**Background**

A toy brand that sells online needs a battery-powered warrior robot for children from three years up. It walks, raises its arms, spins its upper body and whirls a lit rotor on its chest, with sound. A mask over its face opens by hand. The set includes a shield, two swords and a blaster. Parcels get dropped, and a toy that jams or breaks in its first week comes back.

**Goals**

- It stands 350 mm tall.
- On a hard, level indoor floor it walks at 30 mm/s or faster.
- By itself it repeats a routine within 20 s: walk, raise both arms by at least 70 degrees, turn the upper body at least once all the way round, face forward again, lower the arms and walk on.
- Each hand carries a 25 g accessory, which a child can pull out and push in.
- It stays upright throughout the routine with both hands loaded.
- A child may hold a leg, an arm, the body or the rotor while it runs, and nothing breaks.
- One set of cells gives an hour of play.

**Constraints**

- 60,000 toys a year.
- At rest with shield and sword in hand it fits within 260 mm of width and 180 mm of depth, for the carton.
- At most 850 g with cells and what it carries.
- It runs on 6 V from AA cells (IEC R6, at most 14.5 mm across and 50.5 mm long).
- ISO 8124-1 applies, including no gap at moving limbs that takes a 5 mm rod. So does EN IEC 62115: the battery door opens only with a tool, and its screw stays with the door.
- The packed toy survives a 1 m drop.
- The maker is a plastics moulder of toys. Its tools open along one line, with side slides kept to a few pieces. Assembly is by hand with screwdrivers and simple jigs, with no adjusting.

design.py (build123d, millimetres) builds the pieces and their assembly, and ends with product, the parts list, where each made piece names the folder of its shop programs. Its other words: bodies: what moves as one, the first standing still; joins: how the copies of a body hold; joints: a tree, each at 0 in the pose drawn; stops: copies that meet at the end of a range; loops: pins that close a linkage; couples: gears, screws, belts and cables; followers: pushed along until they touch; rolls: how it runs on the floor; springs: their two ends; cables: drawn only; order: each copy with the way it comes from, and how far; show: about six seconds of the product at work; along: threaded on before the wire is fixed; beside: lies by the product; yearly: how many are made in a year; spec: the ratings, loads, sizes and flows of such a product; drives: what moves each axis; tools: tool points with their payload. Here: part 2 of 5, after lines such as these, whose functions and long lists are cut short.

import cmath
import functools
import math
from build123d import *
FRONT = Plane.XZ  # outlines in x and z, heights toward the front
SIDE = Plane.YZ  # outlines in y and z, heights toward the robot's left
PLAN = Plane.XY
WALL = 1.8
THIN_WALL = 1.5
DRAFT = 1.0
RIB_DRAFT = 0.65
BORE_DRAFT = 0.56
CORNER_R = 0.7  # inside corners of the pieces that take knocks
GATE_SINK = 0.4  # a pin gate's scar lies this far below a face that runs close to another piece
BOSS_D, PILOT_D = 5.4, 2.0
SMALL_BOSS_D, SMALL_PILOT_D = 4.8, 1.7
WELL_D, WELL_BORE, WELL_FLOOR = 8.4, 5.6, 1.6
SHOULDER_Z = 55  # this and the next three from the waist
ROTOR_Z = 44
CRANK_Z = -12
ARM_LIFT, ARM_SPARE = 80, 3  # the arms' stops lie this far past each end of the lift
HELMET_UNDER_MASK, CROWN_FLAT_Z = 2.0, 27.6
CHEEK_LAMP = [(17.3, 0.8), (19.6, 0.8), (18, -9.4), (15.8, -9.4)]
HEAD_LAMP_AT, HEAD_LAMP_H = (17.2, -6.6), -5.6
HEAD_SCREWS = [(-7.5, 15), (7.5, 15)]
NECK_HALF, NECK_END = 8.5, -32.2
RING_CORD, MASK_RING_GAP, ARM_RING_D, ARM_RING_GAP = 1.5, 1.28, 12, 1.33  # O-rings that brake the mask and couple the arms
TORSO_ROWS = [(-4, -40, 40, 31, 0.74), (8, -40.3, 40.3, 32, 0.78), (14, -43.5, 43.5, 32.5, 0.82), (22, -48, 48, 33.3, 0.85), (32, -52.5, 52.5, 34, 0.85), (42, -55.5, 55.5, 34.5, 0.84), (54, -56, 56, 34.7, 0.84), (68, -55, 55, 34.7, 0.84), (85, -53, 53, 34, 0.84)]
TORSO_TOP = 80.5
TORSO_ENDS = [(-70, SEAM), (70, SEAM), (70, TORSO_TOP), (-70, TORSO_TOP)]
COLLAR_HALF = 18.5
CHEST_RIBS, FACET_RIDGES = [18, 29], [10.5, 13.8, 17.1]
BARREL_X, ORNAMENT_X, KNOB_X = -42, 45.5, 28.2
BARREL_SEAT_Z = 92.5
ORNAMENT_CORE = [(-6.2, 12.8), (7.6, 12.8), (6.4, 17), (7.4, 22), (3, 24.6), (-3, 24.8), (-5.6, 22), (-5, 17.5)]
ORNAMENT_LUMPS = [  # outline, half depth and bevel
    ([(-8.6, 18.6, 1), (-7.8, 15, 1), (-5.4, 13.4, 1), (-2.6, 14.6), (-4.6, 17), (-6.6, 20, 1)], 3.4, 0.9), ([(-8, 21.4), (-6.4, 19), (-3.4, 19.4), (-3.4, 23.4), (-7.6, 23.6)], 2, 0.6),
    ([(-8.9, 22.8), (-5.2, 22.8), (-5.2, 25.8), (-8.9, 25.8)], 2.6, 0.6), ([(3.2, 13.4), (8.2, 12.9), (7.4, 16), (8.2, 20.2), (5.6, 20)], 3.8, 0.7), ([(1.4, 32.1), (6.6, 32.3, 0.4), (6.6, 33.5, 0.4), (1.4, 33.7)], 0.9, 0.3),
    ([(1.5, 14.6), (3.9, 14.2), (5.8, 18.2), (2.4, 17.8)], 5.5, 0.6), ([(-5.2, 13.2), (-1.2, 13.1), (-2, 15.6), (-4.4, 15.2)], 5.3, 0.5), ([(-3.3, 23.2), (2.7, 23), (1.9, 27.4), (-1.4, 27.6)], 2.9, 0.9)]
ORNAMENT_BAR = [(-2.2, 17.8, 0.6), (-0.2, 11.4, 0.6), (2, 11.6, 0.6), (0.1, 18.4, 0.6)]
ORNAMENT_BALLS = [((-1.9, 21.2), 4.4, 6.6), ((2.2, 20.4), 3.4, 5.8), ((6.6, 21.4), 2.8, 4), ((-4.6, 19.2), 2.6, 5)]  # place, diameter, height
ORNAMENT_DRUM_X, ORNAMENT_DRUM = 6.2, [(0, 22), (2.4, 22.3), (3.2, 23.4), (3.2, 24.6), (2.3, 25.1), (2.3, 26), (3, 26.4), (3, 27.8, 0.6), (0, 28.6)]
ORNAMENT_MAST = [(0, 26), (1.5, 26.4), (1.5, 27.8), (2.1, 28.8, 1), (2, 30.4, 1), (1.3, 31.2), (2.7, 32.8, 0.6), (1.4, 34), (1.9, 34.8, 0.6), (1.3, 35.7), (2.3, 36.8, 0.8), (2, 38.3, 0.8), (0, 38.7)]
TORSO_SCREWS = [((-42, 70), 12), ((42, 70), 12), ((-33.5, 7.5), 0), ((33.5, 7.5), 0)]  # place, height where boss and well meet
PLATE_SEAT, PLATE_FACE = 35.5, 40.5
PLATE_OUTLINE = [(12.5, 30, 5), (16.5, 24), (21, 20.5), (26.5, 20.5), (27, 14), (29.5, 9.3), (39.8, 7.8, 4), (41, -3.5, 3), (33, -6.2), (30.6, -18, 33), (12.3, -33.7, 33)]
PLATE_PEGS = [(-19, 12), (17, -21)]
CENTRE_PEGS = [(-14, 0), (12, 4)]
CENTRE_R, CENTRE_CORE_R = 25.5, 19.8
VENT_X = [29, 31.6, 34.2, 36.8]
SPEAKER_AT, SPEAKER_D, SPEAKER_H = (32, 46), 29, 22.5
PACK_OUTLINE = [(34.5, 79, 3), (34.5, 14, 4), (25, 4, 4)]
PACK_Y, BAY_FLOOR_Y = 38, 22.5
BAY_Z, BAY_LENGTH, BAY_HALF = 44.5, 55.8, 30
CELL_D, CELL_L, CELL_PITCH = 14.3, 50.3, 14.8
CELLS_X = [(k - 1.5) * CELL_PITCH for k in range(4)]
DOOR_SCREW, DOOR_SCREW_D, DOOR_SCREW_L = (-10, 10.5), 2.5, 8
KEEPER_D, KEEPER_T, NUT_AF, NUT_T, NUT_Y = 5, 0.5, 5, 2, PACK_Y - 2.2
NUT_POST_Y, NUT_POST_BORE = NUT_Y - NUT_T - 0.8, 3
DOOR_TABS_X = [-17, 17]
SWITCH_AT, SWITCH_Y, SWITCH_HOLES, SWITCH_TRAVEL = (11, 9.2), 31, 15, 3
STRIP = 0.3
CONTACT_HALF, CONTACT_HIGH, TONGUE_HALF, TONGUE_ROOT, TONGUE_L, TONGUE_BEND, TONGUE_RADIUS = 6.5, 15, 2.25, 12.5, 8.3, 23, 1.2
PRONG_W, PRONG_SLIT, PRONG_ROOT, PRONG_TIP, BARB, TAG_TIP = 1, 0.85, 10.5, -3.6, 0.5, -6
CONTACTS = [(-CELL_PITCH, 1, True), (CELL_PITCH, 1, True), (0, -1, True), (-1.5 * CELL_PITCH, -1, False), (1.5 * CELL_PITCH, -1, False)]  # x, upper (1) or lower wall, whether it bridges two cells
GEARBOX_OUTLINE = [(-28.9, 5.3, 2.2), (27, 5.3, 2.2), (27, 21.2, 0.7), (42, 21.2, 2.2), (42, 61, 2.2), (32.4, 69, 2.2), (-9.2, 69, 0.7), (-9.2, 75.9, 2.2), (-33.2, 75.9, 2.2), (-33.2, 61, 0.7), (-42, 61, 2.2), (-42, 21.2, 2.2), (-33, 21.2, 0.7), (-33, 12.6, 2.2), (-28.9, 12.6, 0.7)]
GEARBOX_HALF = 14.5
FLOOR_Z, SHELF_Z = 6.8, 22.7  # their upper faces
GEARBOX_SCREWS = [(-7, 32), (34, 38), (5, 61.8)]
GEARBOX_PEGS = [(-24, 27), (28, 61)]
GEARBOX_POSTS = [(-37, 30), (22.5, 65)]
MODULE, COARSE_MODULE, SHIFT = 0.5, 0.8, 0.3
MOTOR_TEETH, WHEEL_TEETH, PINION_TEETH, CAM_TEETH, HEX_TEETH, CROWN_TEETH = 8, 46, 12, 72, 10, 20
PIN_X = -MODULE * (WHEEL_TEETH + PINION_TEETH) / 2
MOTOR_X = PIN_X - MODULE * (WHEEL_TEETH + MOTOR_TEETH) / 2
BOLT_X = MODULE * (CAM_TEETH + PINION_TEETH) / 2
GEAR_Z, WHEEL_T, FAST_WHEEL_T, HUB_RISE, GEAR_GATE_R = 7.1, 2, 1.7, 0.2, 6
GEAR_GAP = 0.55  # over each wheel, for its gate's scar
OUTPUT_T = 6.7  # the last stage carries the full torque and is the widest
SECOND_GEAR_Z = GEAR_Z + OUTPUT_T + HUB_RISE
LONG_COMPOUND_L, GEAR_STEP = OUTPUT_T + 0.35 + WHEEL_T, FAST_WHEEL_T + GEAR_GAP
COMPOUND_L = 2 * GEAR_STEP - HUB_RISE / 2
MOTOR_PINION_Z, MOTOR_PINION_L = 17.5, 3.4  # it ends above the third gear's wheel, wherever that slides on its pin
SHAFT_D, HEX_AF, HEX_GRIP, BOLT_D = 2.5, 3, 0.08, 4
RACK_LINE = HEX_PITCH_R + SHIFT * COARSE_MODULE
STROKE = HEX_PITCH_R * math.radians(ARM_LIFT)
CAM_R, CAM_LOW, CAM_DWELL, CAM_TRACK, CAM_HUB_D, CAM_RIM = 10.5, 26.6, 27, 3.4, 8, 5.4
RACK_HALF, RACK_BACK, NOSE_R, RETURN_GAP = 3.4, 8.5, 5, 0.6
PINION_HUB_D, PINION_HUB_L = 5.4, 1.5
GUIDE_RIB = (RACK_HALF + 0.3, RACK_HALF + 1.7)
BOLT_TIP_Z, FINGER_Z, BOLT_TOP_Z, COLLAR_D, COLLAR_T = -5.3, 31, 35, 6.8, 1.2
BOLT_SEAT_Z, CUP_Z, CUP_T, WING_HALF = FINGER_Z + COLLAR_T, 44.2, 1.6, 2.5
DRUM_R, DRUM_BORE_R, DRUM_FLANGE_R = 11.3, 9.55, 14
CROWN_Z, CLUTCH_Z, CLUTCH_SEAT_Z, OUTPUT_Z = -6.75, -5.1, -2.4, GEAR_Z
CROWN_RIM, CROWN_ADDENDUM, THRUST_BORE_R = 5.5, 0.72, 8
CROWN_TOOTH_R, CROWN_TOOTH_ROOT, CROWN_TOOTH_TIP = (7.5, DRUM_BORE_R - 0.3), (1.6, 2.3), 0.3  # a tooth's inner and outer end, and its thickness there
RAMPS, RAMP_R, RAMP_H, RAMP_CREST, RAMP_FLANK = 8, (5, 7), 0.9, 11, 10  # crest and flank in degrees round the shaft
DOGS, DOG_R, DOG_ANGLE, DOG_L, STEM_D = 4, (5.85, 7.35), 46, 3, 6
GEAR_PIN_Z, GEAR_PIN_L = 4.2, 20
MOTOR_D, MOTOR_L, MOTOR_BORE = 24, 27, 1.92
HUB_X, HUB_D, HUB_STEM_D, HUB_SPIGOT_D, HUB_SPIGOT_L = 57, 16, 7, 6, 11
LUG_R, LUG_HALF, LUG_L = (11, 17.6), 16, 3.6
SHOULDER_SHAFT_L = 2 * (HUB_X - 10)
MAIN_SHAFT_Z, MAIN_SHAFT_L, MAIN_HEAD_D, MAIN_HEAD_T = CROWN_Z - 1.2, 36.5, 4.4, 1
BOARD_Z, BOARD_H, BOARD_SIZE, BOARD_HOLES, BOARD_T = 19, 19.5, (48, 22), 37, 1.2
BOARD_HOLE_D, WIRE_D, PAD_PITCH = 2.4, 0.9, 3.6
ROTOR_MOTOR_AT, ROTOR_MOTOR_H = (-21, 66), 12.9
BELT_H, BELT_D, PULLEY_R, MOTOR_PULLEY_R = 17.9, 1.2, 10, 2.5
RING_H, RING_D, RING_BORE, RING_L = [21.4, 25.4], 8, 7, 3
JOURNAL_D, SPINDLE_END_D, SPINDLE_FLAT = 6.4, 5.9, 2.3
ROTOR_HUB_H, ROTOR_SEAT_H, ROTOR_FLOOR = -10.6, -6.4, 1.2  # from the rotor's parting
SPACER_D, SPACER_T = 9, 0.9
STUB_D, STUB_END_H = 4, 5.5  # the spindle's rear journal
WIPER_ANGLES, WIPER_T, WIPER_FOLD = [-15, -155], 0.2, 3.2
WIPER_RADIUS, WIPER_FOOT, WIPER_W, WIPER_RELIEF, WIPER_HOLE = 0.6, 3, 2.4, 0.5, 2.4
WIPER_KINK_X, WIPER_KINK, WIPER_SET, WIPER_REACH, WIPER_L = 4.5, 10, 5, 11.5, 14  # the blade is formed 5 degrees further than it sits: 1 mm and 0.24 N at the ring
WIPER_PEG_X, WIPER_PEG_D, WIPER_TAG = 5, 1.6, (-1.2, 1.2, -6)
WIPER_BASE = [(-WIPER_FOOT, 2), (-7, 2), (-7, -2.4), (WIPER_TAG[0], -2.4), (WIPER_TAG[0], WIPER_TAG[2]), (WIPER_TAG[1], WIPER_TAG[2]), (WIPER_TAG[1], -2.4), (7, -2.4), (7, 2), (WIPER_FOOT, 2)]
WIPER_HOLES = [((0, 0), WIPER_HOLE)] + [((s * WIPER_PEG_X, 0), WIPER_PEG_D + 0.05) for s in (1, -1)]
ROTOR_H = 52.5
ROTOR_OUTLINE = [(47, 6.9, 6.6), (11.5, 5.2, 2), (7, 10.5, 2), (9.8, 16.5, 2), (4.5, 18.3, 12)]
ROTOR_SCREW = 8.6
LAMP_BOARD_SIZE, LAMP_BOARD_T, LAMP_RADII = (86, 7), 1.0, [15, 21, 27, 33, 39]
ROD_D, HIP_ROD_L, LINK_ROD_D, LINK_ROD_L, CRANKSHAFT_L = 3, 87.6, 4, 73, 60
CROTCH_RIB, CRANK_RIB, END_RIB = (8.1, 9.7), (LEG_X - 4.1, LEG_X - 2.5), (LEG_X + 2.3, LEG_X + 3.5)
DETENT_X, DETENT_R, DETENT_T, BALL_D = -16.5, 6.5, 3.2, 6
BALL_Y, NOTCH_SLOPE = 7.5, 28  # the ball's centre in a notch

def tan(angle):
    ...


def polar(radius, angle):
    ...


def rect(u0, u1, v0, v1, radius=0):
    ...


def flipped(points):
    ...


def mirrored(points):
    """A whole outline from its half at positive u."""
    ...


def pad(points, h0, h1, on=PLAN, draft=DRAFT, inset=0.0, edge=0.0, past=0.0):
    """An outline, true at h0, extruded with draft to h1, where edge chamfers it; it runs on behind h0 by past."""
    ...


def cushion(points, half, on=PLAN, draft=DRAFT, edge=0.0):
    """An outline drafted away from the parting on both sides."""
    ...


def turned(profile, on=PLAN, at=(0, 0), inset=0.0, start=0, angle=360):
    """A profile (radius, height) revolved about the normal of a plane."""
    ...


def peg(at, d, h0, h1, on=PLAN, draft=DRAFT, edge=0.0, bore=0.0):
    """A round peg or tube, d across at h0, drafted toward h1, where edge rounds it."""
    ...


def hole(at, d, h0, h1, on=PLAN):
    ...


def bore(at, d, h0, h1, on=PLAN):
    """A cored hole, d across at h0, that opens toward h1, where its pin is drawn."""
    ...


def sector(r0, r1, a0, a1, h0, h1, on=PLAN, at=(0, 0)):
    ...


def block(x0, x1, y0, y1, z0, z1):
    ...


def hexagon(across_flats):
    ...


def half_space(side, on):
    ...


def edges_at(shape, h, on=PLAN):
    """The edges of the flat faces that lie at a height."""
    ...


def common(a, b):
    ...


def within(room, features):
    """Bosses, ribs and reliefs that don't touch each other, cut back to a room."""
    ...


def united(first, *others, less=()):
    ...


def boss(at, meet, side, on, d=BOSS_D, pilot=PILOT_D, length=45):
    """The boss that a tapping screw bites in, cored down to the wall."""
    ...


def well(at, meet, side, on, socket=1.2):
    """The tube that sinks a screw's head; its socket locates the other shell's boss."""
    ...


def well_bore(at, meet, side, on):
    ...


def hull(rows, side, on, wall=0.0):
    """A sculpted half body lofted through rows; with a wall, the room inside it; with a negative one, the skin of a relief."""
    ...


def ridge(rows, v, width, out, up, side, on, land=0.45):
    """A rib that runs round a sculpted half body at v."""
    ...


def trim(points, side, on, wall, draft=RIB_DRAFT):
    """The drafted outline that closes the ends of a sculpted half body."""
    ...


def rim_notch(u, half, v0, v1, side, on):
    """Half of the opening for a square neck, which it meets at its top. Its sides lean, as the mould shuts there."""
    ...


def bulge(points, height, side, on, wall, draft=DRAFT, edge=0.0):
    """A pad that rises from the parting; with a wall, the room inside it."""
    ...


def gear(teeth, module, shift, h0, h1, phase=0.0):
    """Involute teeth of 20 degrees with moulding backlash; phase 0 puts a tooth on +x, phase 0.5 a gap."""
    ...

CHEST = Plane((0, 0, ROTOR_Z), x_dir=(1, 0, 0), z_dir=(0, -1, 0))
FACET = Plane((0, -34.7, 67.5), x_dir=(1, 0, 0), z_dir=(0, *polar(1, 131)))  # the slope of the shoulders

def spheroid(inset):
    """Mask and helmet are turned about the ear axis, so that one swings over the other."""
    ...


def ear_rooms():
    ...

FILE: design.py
def make_cheek_lens():
    """Two light guides that end beside the face. A lamp in a socket behind each shines straight along it."""
    lamps = [(s * HEAD_LAMP_AT[0], HEAD_LAMP_AT[1]) for s in (1, -1)]
    with BuildPart() as part:
        add(pad(mirrored([(8, 19.6, 2), (12, 17, 3), (12, 4), (19.9, 1.4, 1), (18.3, -10, 1)]), 0, -THIN_WALL, FRONT, 0))
        add(within(spheroid(HELMET_UNDER_MASK), [pad(points, 26, 0, FRONT, -RIB_DRAFT, 0.1) for points in (CHEEK_LAMP, flipped(CHEEK_LAMP))]))
        add([peg(at, 5.2, 0, HEAD_LAMP_H, FRONT) for at in lamps])
        add([hole(at, BOSS_D + 0.15, -3, 1, FRONT) for at in HEAD_SCREWS] + [bore(at, 3.04, HEAD_LAMP_H + 4.3, HEAD_LAMP_H - 1, FRONT) for at in lamps], mode=Mode.SUBTRACT)
        add(ear_rooms(), mode=Mode.SUBTRACT)  # clear of the horns' pegs
    return part.part


# Torso


@functools.cache
def torso_body(side, wall=0.0):
    body = common(hull(TORSO_ROWS, side, FRONT, wall), trim(TORSO_ENDS, side, FRONT, wall))
    mount = turned([(0, 72), (10.4, 72), (10.1, 89.5, 4), (7.2, BARREL_SEAT_Z - 0.3), (0, BARREL_SEAT_Z + 0.5)], at=(BARREL_X, 0), inset=wall, start=90 * side)
    mount = mount if wall else common(mount, half_space(side, FRONT))
    if side < 0:
        return united(body, mount, pad(mirrored(PACK_OUTLINE), wall - PACK_Y, -12, FRONT, -DRAFT, wall + 0.2))
    facets = [pad(rect(s * COLLAR_HALF, s * 80, -30, 40), -wall, 25, FACET, -8, -wall) for s in (1, -1)]
    return united(united(body, less=facets), mount, pad(mirrored(PLATE_OUTLINE), PLATE_SEAT - wall, 24, CHEST, -DRAFT, wall + 0.3))


def torso_trim(side):
    """The two ribs round the flanks, the knobs beside the neck and the step round the barrel's mount."""
    knobs = [turned([(0, 79.5), (3.2, 79.5), (3.2, 81), (4.6, 83, 3), (3.4, 87.2, 5), (0, 87.6)], at=(x, 0), start=180 * (side > 0), angle=180) for x in (KNOB_X, -KNOB_X)]
    step = turned([(9, 79.5), (11, 79.5), (10.9, 84.6), (10.1, 85.6), (9, 85.8)], at=(BARREL_X, 0), start=180 * (side > 0), angle=180)
    return [ridge(TORSO_ROWS, z, 4.2, 2.8, 0.9, side, FRONT) for z in CHEST_RIBS] + knobs + [step]


def torso_openings(side):
    """For the waist drum, the neck and the ornament."""
    return [hole((0, 0), 2 * DRUM_FLANGE_R + 0.2, -1, 4), rim_notch(0, NECK_HALF + 0.1, TORSO_TOP - 4, TORSO_TOP + 2, side, FRONT), rim_notch(ORNAMENT_X, 3.6, TORSO_TOP - 4, TORSO_TOP + 2, side, FRONT)]


def torso_notches(side):
    swing = ARM_LIFT / 2 + ARM_SPARE + LUG_HALF  # the arms' lugs stop at the ends of these fans
    fans = [sector(5, LUG_R[1] + 0.4, 90 - swing, 90 + swing, s * 49, s * 60, SIDE, (0, SHOULDER_Z)) for s in (1, -1)]
    return [hole((0, SHOULDER_Z), HUB_D + 0.3, -60, 60, SIDE), *fans, *torso_openings(side), hole((BOLT_X, 0), BOLT_D + 0.4, -1, 4), hole((BARREL_X, 0), 9.2, BARREL_SEAT_Z - 4, BARREL_SEAT_Z + 2)]


def vents():
    """The speaker sounds through those on the left."""
    return [pad(rect(s * x - 0.75, s * x + 0.75, -2.2, 6), 1, 9, draft=0) for x in VENT_X for s in (1, -1)]


def make_torso_front():
    room = torso_body(1, WALL / 2)
    seat_r = SPEAKER_D / 2
    with BuildPart() as part:
        add(torso_body(1))
        add(torso_trim(1))
        add(peg((-39.5, 60), 6.6, 28, 33, FRONT, 3, 2))  # stud on the right breast
        add([pad(rect(-45, -30, v - 1.3, v + 1.3), 0, 0.6, FACET, 53, past=0.1) for v in FACET_RIDGES])
        add(torso_body(1, WALL), mode=Mode.SUBTRACT)
        add(within(room, [boss(at, meet, 1, FRONT) for at, meet in TORSO_SCREWS]))
        add(within(room, [boss(at, GEARBOX_HALF + 0.03, 1, FRONT, pilot=2.6) for at in GEARBOX_POSTS]))  # posts on the gearbox
        add(within(room, [turned([(seat_r + 0.1, SPEAKER_H - 2), (seat_r + 1.4, SPEAKER_H - 2), (seat_r + 1.7, 40), (seat_r - 1.2, 40), (seat_r - 0.9, SPEAKER_H), (seat_r + 0.06, SPEAKER_H)], FRONT, SPEAKER_AT)]))
        add(peg((0, 0), 10, 29.6, PLATE_SEAT - 1, CHEST, -DRAFT))  # the spindle's front bearing
        add([bore((0, 0), JOURNAL_D + 0.12, 35.6, 28, CHEST), peg((0, 0), JOURNAL_D + 2.6, 29, 30.4, CHEST, 45)], mode=Mode.SUBTRACT)  # with a lead-in
        add([hole(at, 3.1, 30, 37, CHEST) for at in PLATE_PEGS] + [pad(rect(24, 38, -3, 6.5, 2), 37, 30, CHEST, -DRAFT)], mode=Mode.SUBTRACT)
        add(torso_notches(1), mode=Mode.SUBTRACT)
    return part.part


def bay(grow=0.0, top=PACK_Y + 1):
    return pad(rect(-BAY_HALF, BAY_HALF, BAY_Z - BAY_LENGTH / 2, BAY_Z + BAY_LENGTH / 2), grow - BAY_FLOOR_Y, -top, FRONT, -RIB_DRAFT, -grow)


def door_slots():
    return [pad(rect(x - 3.6, x + 3.6, 74.7, 76.8), 2.5 - PACK_Y, -PACK_Y - 1.65, FRONT, 0) for x in DOOR_TABS_X]


def prong_slot(edge, outward, end):
    """Through the bay's floor, with room for a contact's prong to spring outward."""
    z = BAY_Z + end * BAY_LENGTH / 2
    return pad(rect(edge - outward * (PRONG_W + 0.05), edge + outward * 0.95, z + end * 0.1, z - end * 1.05), -BAY_FLOOR_Y - 0.01, 3 - BAY_FLOOR_Y, FRONT, 0)


def make_torso_back():
    floor, (door_x, door_z) = -BAY_FLOOR_Y, DOOR_SCREW
    ends = [(BAY_Z + s * BAY_LENGTH / 2, -s) for s in (1, -1)]
    with BuildPart() as part:
        add(torso_body(-1))
        add(torso_trim(-1))
        add(torso_body(-1, WALL), mode=Mode.SUBTRACT)
        add(bay(WALL, PACK_Y - 1))
        add(bay(), mode=Mode.SUBTRACT)
        add([pad(rect(k * CELL_PITCH - 0.6, k * CELL_PITCH + 0.6, BAY_Z - 18, BAY_Z + 18), floor, floor - 4, FRONT) for k in (-1, 0, 1)])  # between the cells
        for z, way in ends:  # the contacts stand in slots behind these lips
            add([pad(rect(max(k * CELL_PITCH - 3.6, -BAY_HALF - 0.5), min(k * CELL_PITCH + 3.6, BAY_HALF + 0.5), z + way * 1.1, z + way * 2.3), floor, floor - 6, FRONT, RIB_DRAFT) for k in range(-2, 3)])
            add([pad(rect(x + s * 3.9, x + s * 4.75, z + way * 0.4, z + way * 1.6), floor, floor - 5.5, FRONT, RIB_DRAFT) for x in CELLS_X for s in (1, -1)])  # these ribs hold their legs to the wall
        add([prong_slot(x + s * contact_half(double), s, end) for x, end, double in CONTACTS for s in (1, -1)], mode=Mode.SUBTRACT)
        add([pad(rect(x - 5.2, x + 5.2, 74.9, 78), 0.5 - PACK_Y, -PACK_Y - 3, FRONT) for x in DOOR_TABS_X])  # the door's tabs slide under these bridges
        add(door_slots(), mode=Mode.SUBTRACT)
        add(pad(rect(door_x - 4.4, door_x + 4.4, door_z - 5, door_z + 5), NUT_T + 0.4 - NUT_Y, 1 - PACK_Y, FRONT, -RIB_DRAFT))  # for the door's nut
        add(Pos(door_x, 0, door_z) * pad(hexagon(NUT_AF - 0.06), -NUT_Y, 4 - NUT_Y, FRONT, 0), mode=Mode.SUBTRACT)
        add(turned([(0, 1 - NUT_Y), (1.45, 1 - NUT_Y), (1.45, KEEPER_T + 0.1 - PACK_Y), (KEEPER_D / 2 + 0.2, KEEPER_T + 0.1 - PACK_Y), (KEEPER_D / 2 + 0.3, -PACK_Y - 1), (0, -PACK_Y - 1)], FRONT, DOOR_SCREW), mode=Mode.SUBTRACT)
        add([peg((SWITCH_AT[0] + s * SWITCH_HOLES / 2, SWITCH_AT[1]), SMALL_BOSS_D, -SWITCH_Y, 1 - PACK_Y, FRONT, -RIB_DRAFT) for s in (1, -1)])
        add([hole((SWITCH_AT[0] + s * SWITCH_HOLES / 2, SWITCH_AT[1]), SMALL_PILOT_D, -SWITCH_Y, 0.9 - PACK_Y, FRONT) for s in (1, -1)], mode=Mode.SUBTRACT)
        add(pad(rect(SWITCH_AT[0] - 3.5, SWITCH_AT[0] + 3.5, SWITCH_AT[1] - 2, SWITCH_AT[1] + 2), 3 - PACK_Y, -PACK_Y - 1, FRONT, 0), mode=Mode.SUBTRACT)
        add([peg(at, 7, -GEARBOX_HALF - 0.03, floor + WALL, FRONT, -RIB_DRAFT, bore=4.15) for at in GEARBOX_PEGS])
        add(within(torso_body(-1, WALL / 2), [well(at, meet, -1, FRONT) for at, meet in TORSO_SCREWS]))
        add([well_bore(at, meet, -1, FRONT) for at, meet in TORSO_SCREWS], mode=Mode.SUBTRACT)
        add(torso_notches(-1), mode=Mode.SUBTRACT)
    return part.part


def make_battery_door():
    """Its screw is captive, as EN IEC 62115 asks: a washer grips the thread under the door, and lifts the door as the screw is undone."""
    x, z = DOOR_SCREW
    with BuildPart() as part:
        add(pad([(-33, 14.5, 2), (x - 4.5, 14.5), (x - 4.5, z - 4, 3), (x + 4.5, z - 4, 3), (x + 4.5, 14.5), (33, 14.5, 2), (33, 74.6, 2), (-33, 74.6, 2)], 0, -WELL_FLOOR, FRONT, 3))
        add([pad(rect(x - 3.3, x + 3.3, 73, 76.6), 0, -1.3, FRONT, 3) for x in DOOR_TABS_X])
        add([pad(rect(-28, 28, BAY_Z + s * 14 - 0.6, BAY_Z + s * 14 + 0.6), 0, 0.9, FRONT, 3) for s in (1, -1)])  # these ribs keep the cells down
        add([pad(rect(-9, 9, 21 + 3 * k, 22.2 + 3 * k), -1, -2.2, FRONT, 10) for k in range(3)])  # thumb grip
        add(hole(DOOR_SCREW, DOOR_SCREW_D + 0.3, 1, -3, FRONT), mode=Mode.SUBTRACT)
    return part.part


@functools.cache
def plate_body(wall=0.0):
    return bulge(mirrored(PLATE_OUTLINE), PLATE_FACE - PLATE_SEAT, 1, PLAN, wall, 8, 1.3)


def arc_rib(r0, r1, a0, a1, h0, h1):
    return turned([(r0, h0), (r1, h0), (r1 - 0.4, h1), (r0 + 0.4, h1)], start=a0, angle=a1 - a0)


def make_chest_plate():
    top = PLATE_FACE - PLATE_SEAT
    with BuildPart() as part:
        add(plate_body())
        add([arc_rib(CENTRE_CORE_R + 0.4, 26, a0, a1, top - 0.5, top + 2) for a0, a1 in ((197, 243), (246, 294), (297, 343), (52, 128))])
        add([arc_rib(27, 29.2, a0, a1, top - 0.5, top + 1) for a0, a1 in ((192, 243), (246, 261), (279, 294), (297, 348))])
        add([Rot(0, 0, a) * pad(rect(29.6, 31.2, -0.45, 0.45), top - 1.6, top + 0.4, draft=5) for s in (1, -1) for a in range(270 + s * 30, 270 + s * 76, s * 5)])
        add(peg((0, -29.4), 6, top - 1.5, top + 1.7, edge=0.5))
        add(pad(mirrored([(9, 26.4), (10.5, 27.9)]), top - 0.5, top + 1.2, draft=10))
        add(plate_body(WALL), mode=Mode.SUBTRACT)
        add([peg(at, 3, top - 1, -2.6, draft=0, edge=0.4) for at in PLATE_PEGS])
        add(hole((0, -29.4), 2.6, top + 0.7, top + 3), mode=Mode.SUBTRACT)
        add([hole((0, 0), 8, 0, 9)] + [hole(at, 3.1, 1, 9) for at in CENTRE_PEGS] + vents(), mode=Mode.SUBTRACT)
    return part.part


def make_chest_centre():
    with BuildPart() as part:
        add(turned([(0, 0), (CENTRE_CORE_R, 0), (CENTRE_CORE_R - 0.3, 2), (9, 3.2, 30), (0, 3.2)]))
        add([arc_rib(CENTRE_CORE_R - 2, CENTRE_R, a0, a1, 0, 1.7) for a0, a1 in ((-15, 16), (18, 50), (130, 162), (164, 195))])
        add([peg(at, 3, 0, -2.6, draft=0, edge=0.4) for at in CENTRE_PEGS])
        add([turned([(r - 0.6, 4), (r + 0.6, 4), (r + 0.2, floor), (r - 0.2, floor)]) for r, floor in ((15, 2), (22.6, 1.3))], mode=Mode.SUBTRACT)
        add([Rot(0, 0, a) * pad(rect(15, CENTRE_CORE_R + 0.2, -0.25, 0.25), 1.75, 4, draft=-8) for a in range(0, 360, 30)], mode=Mode.SUBTRACT)
        add(hole((0, 0), 10.4, -1, 5), mode=Mode.SUBTRACT)
    return part.part


def make_shoulder_barrel():
    rings = [point for z in (3.4, 6, 8.6, 11.2) for point in ((5.6, z), (5.2, z + 0.5), (5.6, z + 1))]
    with BuildPart() as part:
        add(turned([(0, -3.9), (6, -3.6), (6, -2.3), (4.5, -2), (4.5, 0.1), (7.5, 0.5), (7.5, 1.7), (5.6, 2.4), *rings, (5.6, 13.6), (8.6, 14.3), (8.6, 15.3), (6.6, 16), (5.3, 26.8), (0, 27.4)], start=90))
        add(peg((0, 0), 7.4, 28, -1.6), mode=Mode.SUBTRACT)
    return part.part


def make_shoulder_ornament():
    """A cluster of unlike lumps, balls and a drum round a beaded mast, on a ribbed column."""
    rings = [point for z in (2, 4.4, 6.8, 9.2) for point in ((6, z), (5.4, z + 0.6), (6, z + 1.2))]
    with BuildPart() as part:
        add(turned([(0, -0.2), (6, 0.3), *rings, (6, 12.4), (4, 13.6), (0, 13.8)], start=90))
        add(cushion(ORNAMENT_CORE, 4.6, FRONT, 4, 1.8))
        for outline, half, bevel in ORNAMENT_LUMPS:
            add(cushion(outline, half, FRONT, 4, bevel))
        add(cushion(ORNAMENT_BAR, 6.8, FRONT, 2, 0.4))
        for at, d, height in ORNAMENT_BALLS:
            add([peg(at, d, 0, s * height, FRONT, 2, 0.45 * d) for s in (1, -1)])
        add(turned(ORNAMENT_DRUM, at=(ORNAMENT_DRUM_X, 0), start=90))
        add(turned(ORNAMENT_MAST, start=90))
        add([cushion(rect(-3.5, 3.5, -2.6, 0.6), 3.5, FRONT), cushion(rect(-5, 5, -3.7, -2.1), 5, FRONT)])  # square neck and flange, trapped in the torso
        add(peg((0, 0), 4.8, -4.5, 23), mode=Mode.SUBTRACT)
    return part.part


# Chest rotor


def rotor_outline():
    half = ROTOR_OUTLINE + flipped(ROTOR_OUTLINE)
    return half + [(-u, -v, *radius) for u, v, *radius in half]


@functools.cache
def rotor_body(side, wall=0.0):
    return bulge(rotor_outline(), 4, side, PLAN, wall, 4, 1.2)


def make_rotor_back():
    with BuildPart() as part:
        add(rotor_body(-1))
        add(peg((0, 0), 9.4, -3, ROTOR_HUB_H))
        add([peg((0, s * ROTOR_SCREW), SMALL_BOSS_D + 0.4, -3, -6.5) for s in (1, -1)])
        add(rotor_body(-1, 1.4), mode=Mode.SUBTRACT)
        add([peg((0, s * ROTOR_SCREW), SMALL_BOSS_D, 0, -3, draft=-DRAFT) for s in (1, -1)])
        for s in (1, -1):  # the board lies on ribs, between stops
            add([pad(rect(s * r - 0.6, s * r + 0.6, -3, 3), -3, -LAMP_BOARD_T - 0.05, draft=0) for r in (11, 36)])
            add([pad(rect(s * 36 - 2, s * 36 + 2, t * (LAMP_BOARD_SIZE[1] / 2 + 0.1), t * 5.2), -2.7, 0, draft=0) for t in (1, -1)])
            add([pad(rect(s * 5.8 - 0.7, s * 5.8 + 0.7, t * (LAMP_BOARD_SIZE[1] / 2 + 0.1), t * 5.4), -2.7, 0, draft=0) for t in (1, -1)])
            add(pad(rect(s * (LAMP_BOARD_SIZE[0] / 2 + 0.1), s * 45.4, -1, 1), -2.7, 0, draft=0))
        add(common(bore((0, 0), SPINDLE_END_D + 0.08, ROTOR_SEAT_H, ROTOR_HUB_H - 1), block(-5, SPINDLE_FLAT + 0.05, -5, 5, -15, 0)), mode=Mode.SUBTRACT)  # the spindle's end, with its flat
        add([bore((0, 0), 6.4, ROTOR_SEAT_H + ROTOR_FLOOR, 0), hole((0, 0), 2.4, ROTOR_SEAT_H - 1, 0), block(-2.95, -1.9, -1.05, 1.05, ROTOR_SEAT_H - 1, 0)], mode=Mode.SUBTRACT)  # for the hub screw and the leads
        add([bore((0, s * ROTOR_SCREW), SMALL_PILOT_D, -5.4, 1) for s in (1, -1)], mode=Mode.SUBTRACT)
    return part.part


def make_rotor_front():
    with BuildPart() as part:
        add(rotor_body(1))
        add(turned([(0, 3), (5.6, 3), (5.2, 4.6, 1), (0, 5.3)]))
        add([peg((s * r, 0), 4.2, 3.5, 4.6, draft=20, edge=0.4) for r in LAMP_RADII for s in (1, -1)])  # a lens over each lamp
        add(rotor_body(1, 1.4), mode=Mode.SUBTRACT)
        add([peg((0, s * ROTOR_SCREW), 7.2, 0, 3, draft=-DRAFT) for s in (1, -1)])
        add([pad(rect(s * 42.2 - 0.6, s * 42.2 + 0.6, -2.5, 2.5), 3, 0, draft=0) for s in (1, -1)])
        add([turned([(0, -1), (1.2, -1), (1.2, 1.2), (2.3, 1.2), (2.4, 5), (0, 5)], at=(0, s * ROTOR_SCREW)) for s in (1, -1)], mode=Mode.SUBTRACT)
    return part.part


def make_lamp_board():
    with BuildPart() as part:
        with BuildSketch():
            Rectangle(*LAMP_BOARD_SIZE)
        extrude(amount=LAMP_BOARD_T)
    return part.part


def groove(radius, half):
    """The V of a pulley whose round belt runs at that radius."""
    floor = radius - BELT_D / 2
    return [(radius + 0.9, BELT_H - half), (radius + 0.9, BELT_H - 1.1), (floor, BELT_H - 0.35), (floor, BELT_H + 0.35), (radius + 0.9, BELT_H + 1.1), (radius + 0.9, BELT_H + half)]


def make_rotor_spindle():
    end, hub, seat_r = ROTOR_H + ROTOR_SEAT_H, ROTOR_H + ROTOR_HUB_H - 0.3, SPINDLE_END_D / 2
    with BuildPart() as part:
        add(turned([(0, STUB_END_H), (STUB_D / 2 - 0.3, STUB_END_H), (STUB_D / 2, STUB_END_H + 0.3), (STUB_D / 2, 14.7), (3, 14.75), (3, BELT_H - 2.15), *groove(PULLEY_R, 2), (4, BELT_H + 2.15), (4, RING_H[0]), (RING_BORE / 2 + 0.045, RING_H[0]), (RING_BORE / 2 + 0.045, 29), (3.35, 29.4),
                    (JOURNAL_D / 2 - 0.02, 29.4), (JOURNAL_D / 2 - 0.05, hub), (seat_r, hub), (seat_r, end - 0.3), (seat_r - 0.3, end), (0, end)], start=90))
        add([pad(rect(-1, 1, BELT_H + 2.3, end - 6.7), 0.9, -6, SIDE, -DRAFT * 2), pad(rect(-1, 1, end - 8, end + 1), -1.9, -6, SIDE, -DRAFT * 2)], mode=Mode.SUBTRACT)  # groove for the two leads
        add(block(SPINDLE_FLAT, 5, -5, 5, hub, end + 1), mode=Mode.SUBTRACT)
        add([bore((0, 0), 1.9, BELT_H + 1.3, STUB_END_H - 1), spindle_pilot(end + 1)], mode=Mode.SUBTRACT)
    return part.part


def spindle_pilot(top):
    return bore((0, 0), SMALL_PILOT_D - 0.05, ROTOR_H + ROTOR_SEAT_H - 5.5, top)


def make_ring_spacer():
    """Keeps the slip rings apart and on their seat."""
    with BuildPart() as part:
        add(peg((0, 0), SPACER_D, 0, SPACER_T, bore=RING_BORE + 0.15))
    return part.part


def make_motor_pulley():
    with BuildPart() as part:
        add(turned([(MOTOR_BORE / 2, BELT_H - 2.4), *groove(MOTOR_PULLEY_R, 2.4), (MOTOR_BORE / 2, BELT_H + 2.4)]))
    return part.part


def make_slip_ring():
    with BuildPart() as part:
        with BuildSketch():
            Circle(RING_D / 2)
            Circle(RING_BORE / 2, mode=Mode.SUBTRACT)
        extrude(amount=RING_L)
    return part.part

def make_wiper():
    rise = WIPER_RADIUS + WIPER_T
    face, low, high = WIPER_FOLD + rise, rise + WIPER_RELIEF, rise + WIPER_RELIEF + WIPER_W
    with BuildPart() as part:
        add(pad([(-WIPER_FOOT, WIPER_FOLD), *WIPER_BASE, (WIPER_FOOT, WIPER_FOLD)], 0, WIPER_T, draft=0))
        add(sector(WIPER_RADIUS, rise, -90, 0, -WIPER_FOOT, WIPER_FOOT, SIDE, (WIPER_FOLD, rise)))
        add(pad([(-WIPER_FOOT, rise), (WIPER_FOOT, rise), (WIPER_FOOT, low), (WIPER_KINK_X, low), (WIPER_KINK_X, high), (-WIPER_FOOT, high)], WIPER_T - face, -face, FRONT, 0))
        add(sector(WIPER_RADIUS, rise, -90, WIPER_KINK - 90, low, high, at=(WIPER_KINK_X, face + WIPER_RADIUS)))
        add(wiper_blade() * block(0, WIPER_L, -WIPER_T, 0, low, high))
        add([hole(at, d, -1, 1) for at, d in WIPER_HOLES], mode=Mode.SUBTRACT)
    return part.part


def wiper_blade():
    """The root of the blade's contact face."""
    return Pos(WIPER_KINK_X, WIPER_FOLD + WIPER_T + 2 * WIPER_RADIUS) * Rot(0, 0, WIPER_KINK) * Pos(0, -WIPER_RADIUS)


def wiper_place(k):
    ring = (wiper_blade() * Pos(WIPER_REACH, RING_D / 2 - 0.02)).position
    return CHEST.location * Rot(0, 0, WIPER_ANGLES[k]) * Pos(-ring.X, -ring.Y, RING_H[k] - 1)


def tongues(double):
    return [-CELL_PITCH / 2, CELL_PITCH / 2] if double else [0]


def contact_half(double):
    return CONTACT_HALF + CELL_PITCH / 2 * double


def prong(half, tip):
    """A contact's edge, slit into a prong that snaps through the bay's floor and hooks behind it."""
    inner, hook = half - PRONG_W, -WALL - 0.1
    tag = [(inner + 0.1, tip)] * (tip < PRONG_TIP)
    return [(inner - PRONG_SLIT, 0), (inner - PRONG_SLIT, PRONG_ROOT), (inner, PRONG_ROOT), (inner, hook), (inner - BARB, hook), (inner - BARB, hook - 0.4), (inner + 0.1, PRONG_TIP), *tag, (half, tip), (half, CONTACT_HIGH)]


def contact_outline(double, tongue=0.0):
    """A battery contact in the flat; its tongues hang from the door's edge. One prong of an end contact runs on as its solder tag."""
    half = contact_half(double)
    points = flipped(prong(half, PRONG_TIP))
    for x in tongues(double):
        points += [(x + u, v) for u, v in mirrored([(-TONGUE_HALF - 1, 0), (-TONGUE_HALF - 1, TONGUE_ROOT + 0.5), (-TONGUE_HALF, TONGUE_ROOT + 0.5), (-TONGUE_HALF, TONGUE_ROOT - tongue)])]
    return points + prong(half, PRONG_TIP if double else TAG_TIP)


def contact(double):
    """The tongues are drawn free, 0.8 into the cells, and still press on the shortest cell of the standard."""
    rise = TONGUE_RADIUS + STRIP
    with BuildPart() as part:
        add(pad(contact_outline(double), 0, STRIP, draft=0))
        for x in tongues(double):
            add(sector(TONGUE_RADIUS, rise, -90 - TONGUE_BEND, -90, x - TONGUE_HALF, x + TONGUE_HALF, SIDE, (TONGUE_ROOT, rise)))
            add(Pos(x, TONGUE_ROOT, rise) * Rot(-TONGUE_BEND, 0, 0) * block(-TONGUE_HALF, TONGUE_HALF, -TONGUE_L, 0, -rise, -TONGUE_RADIUS))
    return part.part


def make_bridge_contact():
    return contact(True)


def make_end_contact():
    return contact(False)


def make_sound_board():
    with BuildPart() as part:
        with BuildSketch():
            Rectangle(*BOARD_SIZE)
            with GridLocations(BOARD_HOLES, 0, 2, 1):
                Circle(BOARD_HOLE_D / 2, mode=Mode.SUBTRACT)
        extrude(amount=BOARD_T)
    return part.part




@functools.cache
def gearbox_body(side, wall=0.0):
    drum = turned([(0, -4.7), (DRUM_FLANGE_R, -3.9), (DRUM_FLANGE_R, -2.6), (DRUM_R, -2.35), (DRUM_R, -0.25), (DRUM_FLANGE_R, 0), (DRUM_FLANGE_R, 2.2), (DRUM_R + 0.2, 2.6), (DRUM_R + 0.2, 6), (0, 6)], inset=wall, start=90 * side)
    case = bulge(GEARBOX_OUTLINE, GEARBOX_HALF, side, FRONT, wall, RIB_DRAFT)
    case = case.fillet(max(THIN_WALL + 0.4 - wall, CORNER_R), edges_at(case, side * (GEARBOX_HALF - wall), FRONT))
    return case if wall > 1 else united(case, drum if wall else common(drum, half_space(side, FRONT)))


def shelf(x0, x1, z0, z1, side):
    """A level rib across a gearbox half, with a radius at its root."""
    floor = GEARBOX_HALF - THIN_WALL
    lean = floor * tan(RIB_DRAFT)
    flank = lambda z, way: [(0, z), (-side * floor, z + way * lean, CORNER_R), (-side * floor, z + way * 1.8), (-side * (floor + 0.4), z + way * 1.8)]
    return common(pad(flank(z0, -1) + flank(z1, 1)[::-1], x0 - 1, x1 + 1, SIDE, 0), pad(rect(x0, x1, z0 - 3, z1 + 3), 0, side * GEARBOX_HALF, FRONT, -RIB_DRAFT))


def hub_bearings():
    return [hole((0, SHOULDER_Z), HUB_STEM_D + 0.2, s * 39, s * 45, SIDE) for s in (1, -1)]


def gearbox_half(side):
    (motor_x, motor_z), thrust = ROTOR_MOTOR_AT, CROWN_Z + CROWN_RIM + 0.04
    across = lambda x0, x1, z0, z1: pad(rect(x0, x1, z0, z1), 0, side * (GEARBOX_HALF - 1), FRONT, -RIB_DRAFT)
    with BuildPart() as part:
        add(gearbox_body(side))
        add(gearbox_body(side, THIN_WALL), mode=Mode.SUBTRACT)
        add([shelf(-32.3, 26.3, SHELF_Z - 1.45, SHELF_Z - 0.05, side), across(1.45, 2.75, SECOND_GEAR_Z + COMPOUND_L + GEAR_GAP, SHELF_Z - 1)])  # the shelf, and the second gear's end stop
        add([shelf(-41.2, x, z, z + 1.3, side) for x, z in ((PIN_X + 1.5, GEAR_PIN_Z + GEAR_PIN_L + 0.6), (-14.6, 41))] + [across(-41.2, -36.5, SHELF_Z + MOTOR_L + 0.25, SHELF_Z + MOTOR_L + 1.5), across(-19.5, -14.6, SHELF_Z + MOTOR_L + 0.25, SHELF_Z + MOTOR_L + 1.5)])  # main motor's cradle; its lowest rib stops the gear pin
        add(pad([(PIN_X - 2.7, FLOOR_Z - 1), (PIN_X - 2.7, 2.7), (0.4 - DRUM_FLANGE_R, 2.7), (0.4 - DRUM_FLANGE_R, 1.8), (-11, 1.8), (-11, FLOOR_Z - 1)], 0, side * 2.7, FRONT))  # the gear pin's foot
        add([across(motor_x - 7, motor_x + 7, motor_z - 8.9, motor_z - 7.7), across(motor_x + 10.25, motor_x + 11.5, motor_z - 5, motor_z + 3.4)])  # rotor motor's cradle
        add([across(BOLT_X - 7.8, BOLT_X + 5.3, 17, 18.4)] + [across(BOLT_X + s * GUIDE_RIB[0], BOLT_X + s * GUIDE_RIB[1], 33.2, 60) for s in (1, -1)])  # guides of the bolt and the racks
        add([pad(rect(BOLT_X - GUIDE_RIB[0] - 0.5, BOLT_X + GUIDE_RIB[0] + 0.5, z, z + 1.4), side * (RACK_BACK + 0.15), side * (GEARBOX_HALF - 1), FRONT, -RIB_DRAFT) for z in (39.2, SHOULDER_Z - 0.7)])
        add([hole((0, SHOULDER_Z), PINION_HUB_D + 0.3, BOLT_X - 7, BOLT_X + 7, SIDE), block(BOLT_X - 7, BOLT_X + 7, -WING_HALF - 0.1, WING_HALF + 0.1, CUP_Z - 0.1, CUP_Z + CUP_T + 0.05), hole((BOLT_X, 0), CAM_HUB_D + 0.15, 20, SHELF_Z + 1)], mode=Mode.SUBTRACT)
        add(turned([(0, -6), (DRUM_BORE_R, -6), (DRUM_BORE_R, thrust), (THRUST_BORE_R, thrust + 0.1), (THRUST_BORE_R, thrust + 1.3), (DRUM_BORE_R, thrust + 1.5), (DRUM_BORE_R, FLOOR_Z + 0.4), (0, FLOOR_Z + 0.4)], start=37), mode=Mode.SUBTRACT)  # the crown gear's rim bears on this shoulder
        add([hole((0, 0), SHAFT_D + 0.1, 15, SHELF_Z + 1), hole((BOLT_X, 0), BOLT_D + 0.2, 4, 20), hole((PIN_X, 0), SHAFT_D + 0.04, GEAR_PIN_Z - 0.1, SHELF_Z + 1)], mode=Mode.SUBTRACT)
        add([hole((MOTOR_X, 0), 6.3, SHELF_Z - 2, SHELF_Z + 1), hole((MOTOR_X, 0), MOTOR_D + 0.1, SHELF_Z, SHELF_Z + MOTOR_L + 0.05)], mode=Mode.SUBTRACT)
        add(hub_bearings(), mode=Mode.SUBTRACT)
        add(pad(rect(BOLT_X - 14.5, BOLT_X + 14.5, SHELF_Z + 0.1, SHELF_Z + CAM_RIM + 0.4), side * 12, side * 16, FRONT, 0), mode=Mode.SUBTRACT)  # window for the cam wheel's rim
    return part.part


def make_gearbox_front():
    inner = GEARBOX_HALF - 1
    wipers = [FRONT.to_local_coords(wiper_place(k).position) for k in (0, 1)]
    posts = [((s * BOARD_HOLES / 2, BOARD_Z), BOARD_H) for s in (1, -1)] + [((w.X, w.Y), w.Z) for w in wipers]
    with BuildPart() as part:
        add(gearbox_half(1))
        add([boss(at, 0, 1, FRONT, length=inner) for at in GEARBOX_SCREWS])
        add([peg(at, SMALL_BOSS_D, h, inner + 0.5, FRONT, -DRAFT) for at, h in posts])
        add([wiper_place(k) * pad(rect(-WIPER_PEG_X - 1.1, WIPER_PEG_X + 1.1, -1.05, 1.05, 0.9), 0, inner + 0.5 - w.Z, draft=-RIB_DRAFT) for k, w in enumerate(wipers)])
        add([wiper_place(k) * peg((s * WIPER_PEG_X, 0), WIPER_PEG_D, 0, 1.2, edge=0.4) for k in (0, 1) for s in (1, -1)])  # two pegs clock each wiper
        add(peg((0, ROTOR_Z), STUB_D + 2.8, STUB_END_H + 0.3, inner, FRONT, -RIB_DRAFT))  # a long bearing keeps the spindle upright until the chest is on
        add([bore(at, SMALL_PILOT_D - 0.1, GEARBOX_HALF - 0.5, h, FRONT) for at, h in posts], mode=Mode.SUBTRACT)
        add([bore((0, ROTOR_Z), STUB_D + 0.1, 15, STUB_END_H, FRONT), hole(ROTOR_MOTOR_AT, 6.1, 12, 16, FRONT), pad(rect(MOTOR_X - 5.1, MOTOR_X + 5.1, 42.6, SHELF_Z + MOTOR_L + 2), 11, 16, FRONT, 0)], mode=Mode.SUBTRACT)
    return part.part


def make_gearbox_back():
    inner = 1 - GEARBOX_HALF
    with BuildPart() as part:
        add(gearbox_half(-1))
        add([peg(at, WELL_D, 1.2, inner, FRONT, -RIB_DRAFT) for at in GEARBOX_SCREWS])
        add(peg(ROTOR_MOTOR_AT, 13.5, ROTOR_MOTOR_H - 25.1, inner, FRONT, -DRAFT))
        add([peg(at, 4, inner - 0.5, -GEARBOX_HALF - 4.5, FRONT, edge=0.5) for at in GEARBOX_PEGS])
        add(boss(DOOR_SCREW, -NUT_POST_Y, 1, FRONT, pilot=NUT_POST_BORE, length=NUT_POST_Y + inner - 0.5))  # this post keeps the door's nut in its pocket
        add([well_bore(at, 0, -1, FRONT) for at in GEARBOX_SCREWS], mode=Mode.SUBTRACT)
        add(hole(ROTOR_MOTOR_AT, 10.2, -11, -16, FRONT), mode=Mode.SUBTRACT)
        add(pad(rect(ROTOR_MOTOR_AT[0] - 9, ROTOR_MOTOR_AT[0] + 9, ROTOR_MOTOR_AT[1] - 1.8, ROTOR_MOTOR_AT[1] + 1.8), -11, -16, FRONT, 0), mode=Mode.SUBTRACT)  # for the motor's tags
    return part.part


def make_motor_pinion():
    with BuildPart() as part:
        add(gear(MOTOR_TEETH, MODULE, SHIFT, 0, MOTOR_PINION_L))
        add(hole((0, 0), MOTOR_BORE, -1, 6), mode=Mode.SUBTRACT)  # pressed on the knurl of a 2 mm motor shaft
    return part.part


def stepped_gear(length, wheel_t, hub=0.0):
    """A pinion under a wheel, loose on a pin."""
    with BuildPart() as part:
        add(gear(PINION_TEETH, MODULE, SHIFT, hub, length - wheel_t))
        add(gear(WHEEL_TEETH, MODULE, -SHIFT, length - wheel_t, length, 0.5))
        add(hole((0, 0), 4.6, 0, length))
        add(peg((GEAR_GATE_R, 0), 3, length, length - GATE_SINK, draft=10), mode=Mode.SUBTRACT)
        add(hole((0, 0), SHAFT_D + 0.1, -1, length + 1), mode=Mode.SUBTRACT)
    return part.part


def make_compound_gear():
    return stepped_gear(COMPOUND_L, FAST_WHEEL_T, HUB_RISE / 2)


def make_long_compound_gear():
    return stepped_gear(LONG_COMPOUND_L, WHEEL_T)


def make_output_gear():
    with BuildPart() as part:
        add(gear(WHEEL_TEETH, MODULE, -SHIFT, 0, OUTPUT_T, 0.5))
        add(turned([(3.1, WHEEL_T), (9.1, WHEEL_T), (9.2, OUTPUT_T + 1), (3, OUTPUT_T + 1)]), mode=Mode.SUBTRACT)
        add(hole((0, 0), 4.6, OUTPUT_T, OUTPUT_T + HUB_RISE / 2))
        add(peg((0, 0), STEM_D, 0, CLUTCH_Z + 0.8 - OUTPUT_Z, draft=0.5, edge=0.3))  # guides the clutch plate
        add([sector(DOG_R[0] - 0.05, DOG_R[1] + 0.1, a - DOG_ANGLE / 2 - 1.5, a + DOG_ANGLE / 2 + 1.5, -1, WHEEL_T + 1) for a in range(0, 360, 360 // DOGS)], mode=Mode.SUBTRACT)  # windows for its dogs
        add(hole((0, 0), SHAFT_D - 0.05, -14, OUTPUT_T + 1), mode=Mode.SUBTRACT)
    return part.part


def radial_tooth(radii, root, crest, h0, h1):
    """A tooth between two radii whose flanks point at the axis; root and crest are the angles that it spans."""
    r0, r1 = radii
    ends = [[(r, s * r * tan(angle / 2), h) for r, s in ((r0, -1), (r1, -1), (r1, 1), (r0, 1))] for angle, h in ((root, h0), (crest, h1))]
    return Solid.make_loft([Wire.make_polygon(end) for end in ends], ruled=True)


def clutch_teeth(phase):
    """Greased ramps of 40 degrees. When a limb is held they start to climb at 0.2 N m and ride over their mates at 0.25."""
    return [Rot(0, 0, 360 * (k + phase) / RAMPS) * radial_tooth(RAMP_R, RAMP_CREST + 2 * RAMP_FLANK * (1 + 0.1 / RAMP_H), RAMP_CREST, -0.1, RAMP_H) for k in range(RAMPS)]


def make_clutch_plate():
    """A cup round the spring. The output gear drives it by the dogs on its rim, far enough out to let it slide under full torque."""
    (r0, r1), floor, top, gap = DOG_R, CLUTCH_SEAT_Z - CLUTCH_Z, OUTPUT_Z + WHEEL_T - 0.3 - CLUTCH_Z, 360 / DOGS - DOG_ANGLE
    lean = (top - floor) * tan(RIB_DRAFT)
    with BuildPart() as part:
        add(turned([(STEM_D / 2, RAMP_H), (r1, RAMP_H), (r1 - lean - 0.02, top), (r0 + lean, top), (r0, floor), (STEM_D / 2, floor)]))
        add([Pos(0, 0, RAMP_H) * Rot(180, 0, 0) * tooth for tooth in clutch_teeth(0.5)[::2]])  # for the gaps that the crown gear leaves open
        add([Rot(0, 0, 360 * (k + 0.5) / DOGS) * radial_tooth((r0 - 1.5, r1 + 1), gap - 1, gap + 1, top - DOG_L, top + 1) for k in range(DOGS)], mode=Mode.SUBTRACT)
    return part.part


def make_crown_gear():
    """Its teeth taper toward the axis, so that their inner ends clear the pinion's flanks."""
    line, cup = CRANK_Z + RACK_LINE - CROWN_Z, CLUTCH_Z - CROWN_Z
    crest = line - CROWN_ADDENDUM
    ends = [[(r, -root / 2, 0.1), (r, root / 2, 0.1), (r, CROWN_TOOTH_TIP / 2, crest), (r, -CROWN_TOOTH_TIP / 2, crest)] for r, root in zip(CROWN_TOOTH_R, CROWN_TOOTH_ROOT)]
    tooth = Solid.make_loft([Wire.make_polygon(end) for end in ends], ruled=True)
    with BuildPart() as part:
        add(turned([(0, 0), (DRUM_BORE_R - 0.1, 0), (DRUM_BORE_R - 0.15, CROWN_RIM), (7.9, CROWN_RIM), (7.8, cup), (RAMP_R[1], cup), (RAMP_R[1], cup + RAMP_H), (RAMP_R[0], cup + RAMP_H), (RAMP_R[0], cup), (0, cup)]))  # its rim runs in the waist drum
        add([Rot(0, 0, 360 * k / CROWN_TEETH) * tooth for k in range(CROWN_TEETH)])
        gap = 360 / RAMPS - RAMP_CREST
        add([Rot(0, 0, 360 * (k + 0.5) / RAMPS) * radial_tooth((RAMP_R[0] - 0.4, RAMP_R[1] + 0.3), gap - 2 * RAMP_FLANK, gap + 0.2 * RAMP_FLANK / RAMP_H, cup, cup + RAMP_H + 0.1) for k in range(1, RAMPS, 2)], mode=Mode.SUBTRACT)  # only every second gap is open, so that a slip moves the crank by half turns
        add(hole((0, 0), 5.4, -1.2, cup + 0.3))
        add(hole((0, 0), SHAFT_D + 0.08, -2, 4), mode=Mode.SUBTRACT)
    return part.part


def make_main_shaft():
    """Knurled under the output gear and the timing pinion."""
    with BuildPart() as part:
        add(turned([(0, -MAIN_HEAD_T), (MAIN_HEAD_D / 2, -MAIN_HEAD_T, 0.3), (MAIN_HEAD_D / 2, 0), (SHAFT_D / 2, 0), (SHAFT_D / 2, MAIN_SHAFT_L - 0.3), (SHAFT_D / 2 - 0.2, MAIN_SHAFT_L), (0, MAIN_SHAFT_L)]))
    return part.part


def make_timing_pinion():
    with BuildPart() as part:
        add(gear(PINION_TEETH, MODULE, SHIFT, 0, CAM_RIM + 0.1))
        add(hole((0, 0), SHAFT_D - 0.05, -1, 6), mode=Mode.SUBTRACT)
    return part.part


def make_cam_wheel():
    """A face cam, low for walking and high for spinning. Opposite points of its track add up to one height, so it drives both racks."""
    low, flat, (r0, r1) = CAM_LOW - SHELF_Z, polar(CAM_R, CAM_DWELL)[0], (CAM_R + s * CAM_TRACK / 2 for s in (-1, 1))
    ramp = [(-13, 1), (13, 1), (13, low + STROKE * (13 + flat) / (2 * flat)), (-flat, low), (-13, low)]
    with BuildPart() as part:
        add(gear(CAM_TEETH, MODULE, -SHIFT, 0.4, CAM_RIM, 0.5))
        add(turned([(0, low - 0.2), (4.2, low - 0.2), (4.3, 2.3), (15.5, 2.3), (15.7, CAM_RIM + 1), (0, CAM_RIM + 1)]), mode=Mode.SUBTRACT)
        add(common(turned([(r0 - 0.1, 2), (r1 + 0.1, 2), (r1, low + STROKE), (r0, low + STROKE)]), pad(ramp, -13, 13, SIDE, 0)))
        add([turned(rect(CAM_R - 1, CAM_R + 1, 0.05, 1)), peg((0, 0), CAM_HUB_D, 0.4, -2.2, edge=0.3, draft=0.5)])  # thrust ring, and the hub that runs in the shelf
        add(hole((0, 0), BOLT_D + 1, -3, 8), mode=Mode.SUBTRACT)
    return part.part


def bolt_profile():
    r, collar_r = BOLT_D / 2, COLLAR_D / 2
    return [(0, BOLT_TIP_Z), (r - 0.3, BOLT_TIP_Z), (r, BOLT_TIP_Z + 0.3), (r, FINGER_Z), (collar_r, FINGER_Z), (collar_r, BOLT_SEAT_Z), (r, BOLT_SEAT_Z), (r, BOLT_TOP_Z - 0.3), (r - 0.3, BOLT_TOP_Z), (0, BOLT_TOP_Z)]


def make_waist_bolt():
    """Locks the torso to the pelvis. Let go before its hole comes round, it rides on the pelvis with only its spring's load."""
    with BuildPart() as part:
        add(turned(bolt_profile()))
    return part.part


def rack(nose_z, first_tooth, reach):
    """Five teeth over a foot whose round nose rides on the cam; the foot reaches in to that distance from the cam's axis."""
    pitch, root, tip = math.pi * COARSE_MODULE, -RACK_LINE - 1.25 * COARSE_MODULE, -RACK_LINE + 0.92 * COARSE_MODULE
    teeth = [point for k in range(5) for z in [SHOULDER_Z + (first_tooth + k + 0.5) * pitch] for point in ((root, z - 0.93), (tip, z - 0.3), (tip, z + 0.3), (root, z + 0.93))]
    sole, instep, heel = nose_z + 1.8, nose_z + FINGER_Z - CAM_LOW, THIN_WALL + 0.15 - GEARBOX_HALF
    foot = [(-reach, sole), (-reach, instep), (root, instep)] if reach else [(root, sole)]
    with BuildPart() as part:
        add(pad([(heel, sole), *foot, *teeth, (-RACK_BACK, teeth[-1][1]), (-RACK_BACK, instep, 0.8), (heel, instep)], -RACK_HALF, RACK_HALF, SIDE, 0))
        add(common(Pos(0, -CAM_R, nose_z + NOSE_R) * Solid.make_sphere(NOSE_R), hole((0, -CAM_R), 4.4, nose_z - 1, sole + 0.5)))
    return part.part


def make_lift_rack():
    """Raises the arms; its finger lifts the bolt by the collar."""
    return rack(CAM_LOW, -3, BOLT_D / 2 + 0.25)


def make_return_rack():
    """Brings the arms down again, even where a hand has turned them on their hubs."""
    return rack(CAM_LOW + STROKE + RETURN_GAP, -1, 0)


def make_spring_cup():
    """Seats the bolt's spring and keeps the racks against their guides."""
    half = RACK_LINE + 1.25 * COARSE_MODULE - 0.2
    with BuildPart() as part:
        add([block(-GUIDE_RIB[1] - 1, GUIDE_RIB[1] + 1, -WING_HALF, WING_HALF, 0, CUP_T), block(-RACK_HALF, RACK_HALF, -half, half, 0, CUP_T)])
        add([pad(rect(-RACK_HALF, RACK_HALF, s * (half - THIN_WALL), s * half), 0, -3.2) for s in (1, -1)])
        add(peg((0, 0), 4.8, 0, -2, edge=0.5))
    return part.part


def make_detent_wheel():
    """A sprung ball drops into one of its two notches whenever the legs are level. That holds the crank with 0.045 N m, so that the free torso turns."""
    root = BALL_Y - BALL_D / 2 / math.cos(math.radians(NOTCH_SLOPE))
    notch = [(root, 0), (root + 5 * tan(NOTCH_SLOPE), -5), (DETENT_R + 2, 0), (root + 5 * tan(NOTCH_SLOPE), 5)]
    with BuildPart() as part:
        add(peg((0, 0), 2 * DETENT_R, -DETENT_T / 2, DETENT_T / 2, draft=0.5))
        add([pad(points, -DETENT_T, DETENT_T, draft=0) for points in pair(notch)], mode=Mode.SUBTRACT)
        add(peg((0, 0), PINION_HUB_D + 0.4, DETENT_T / 2, CRANK_RIB[0] + DETENT_X, draft=0.5, edge=0.3))  # reaches to the eccentric
        add(pad(hexagon(HEX_AF - HEX_GRIP), -DETENT_T, 10, draft=0), mode=Mode.SUBTRACT)
    return part.part


def make_hex_pinion():
    end = RACK_HALF + PINION_HUB_L
    with BuildPart() as part:
        add(gear(HEX_TEETH, COARSE_MODULE, SHIFT, -RACK_HALF, RACK_HALF))
        add([peg((0, 0), PINION_HUB_D, s * RACK_HALF, s * end) for s in (1, -1)])
        add([pad(hexagon(HEX_AF - HEX_GRIP), 0, s * (end + 1), draft=-BORE_DRAFT) for s in (1, -1)], mode=Mode.SUBTRACT)
    return part.part


def hex_bar(length):
    with BuildPart() as part:
        with BuildSketch():
            RegularPolygon(HEX_AF / 2, 6, major_radius=False)
        extrude(amount=length / 2, both=True)
    return part.part


def make_shoulder_shaft():
    return hex_bar(SHOULDER_SHAFT_L)


def make_crankshaft():
    return hex_bar(CRANKSHAFT_L)


def make_shoulder_hub():
    stem, spigot, face, seat_r = HUB_STEM_D / 2, HUB_SPIGOT_D / 2, -ARM_RING_GAP, ARM_RING_D / 2 + 0.15
    with BuildPart() as part:
        add(turned([(0, -17.5), (stem - 0.4, -17.5), (stem - 0.03, -17.1), (stem + 0.12, -2.2), (5, -2.2), (6.1, -3.1), (6.2, -5.6), (10, -5.6), (10, -4), (HUB_D / 2, -4),
                    (HUB_D / 2 - 0.05, face), (seat_r, face), (seat_r - 0.05, -0.4), (spigot, -0.4), (spigot - 0.12, HUB_SPIGOT_L), (0, HUB_SPIGOT_L)]))
        add(pad(hexagon(HEX_AF - HEX_GRIP), -18, SHOULDER_SHAFT_L / 2 - HUB_X, draft=0), mode=Mode.SUBTRACT)
        add(peg((0, 0), 2.6, -11, -2.5), mode=Mode.SUBTRACT)
        add(bore((0, 0), PILOT_D - 0.1, 2.5, 12), mode=Mode.SUBTRACT)
    return part.part
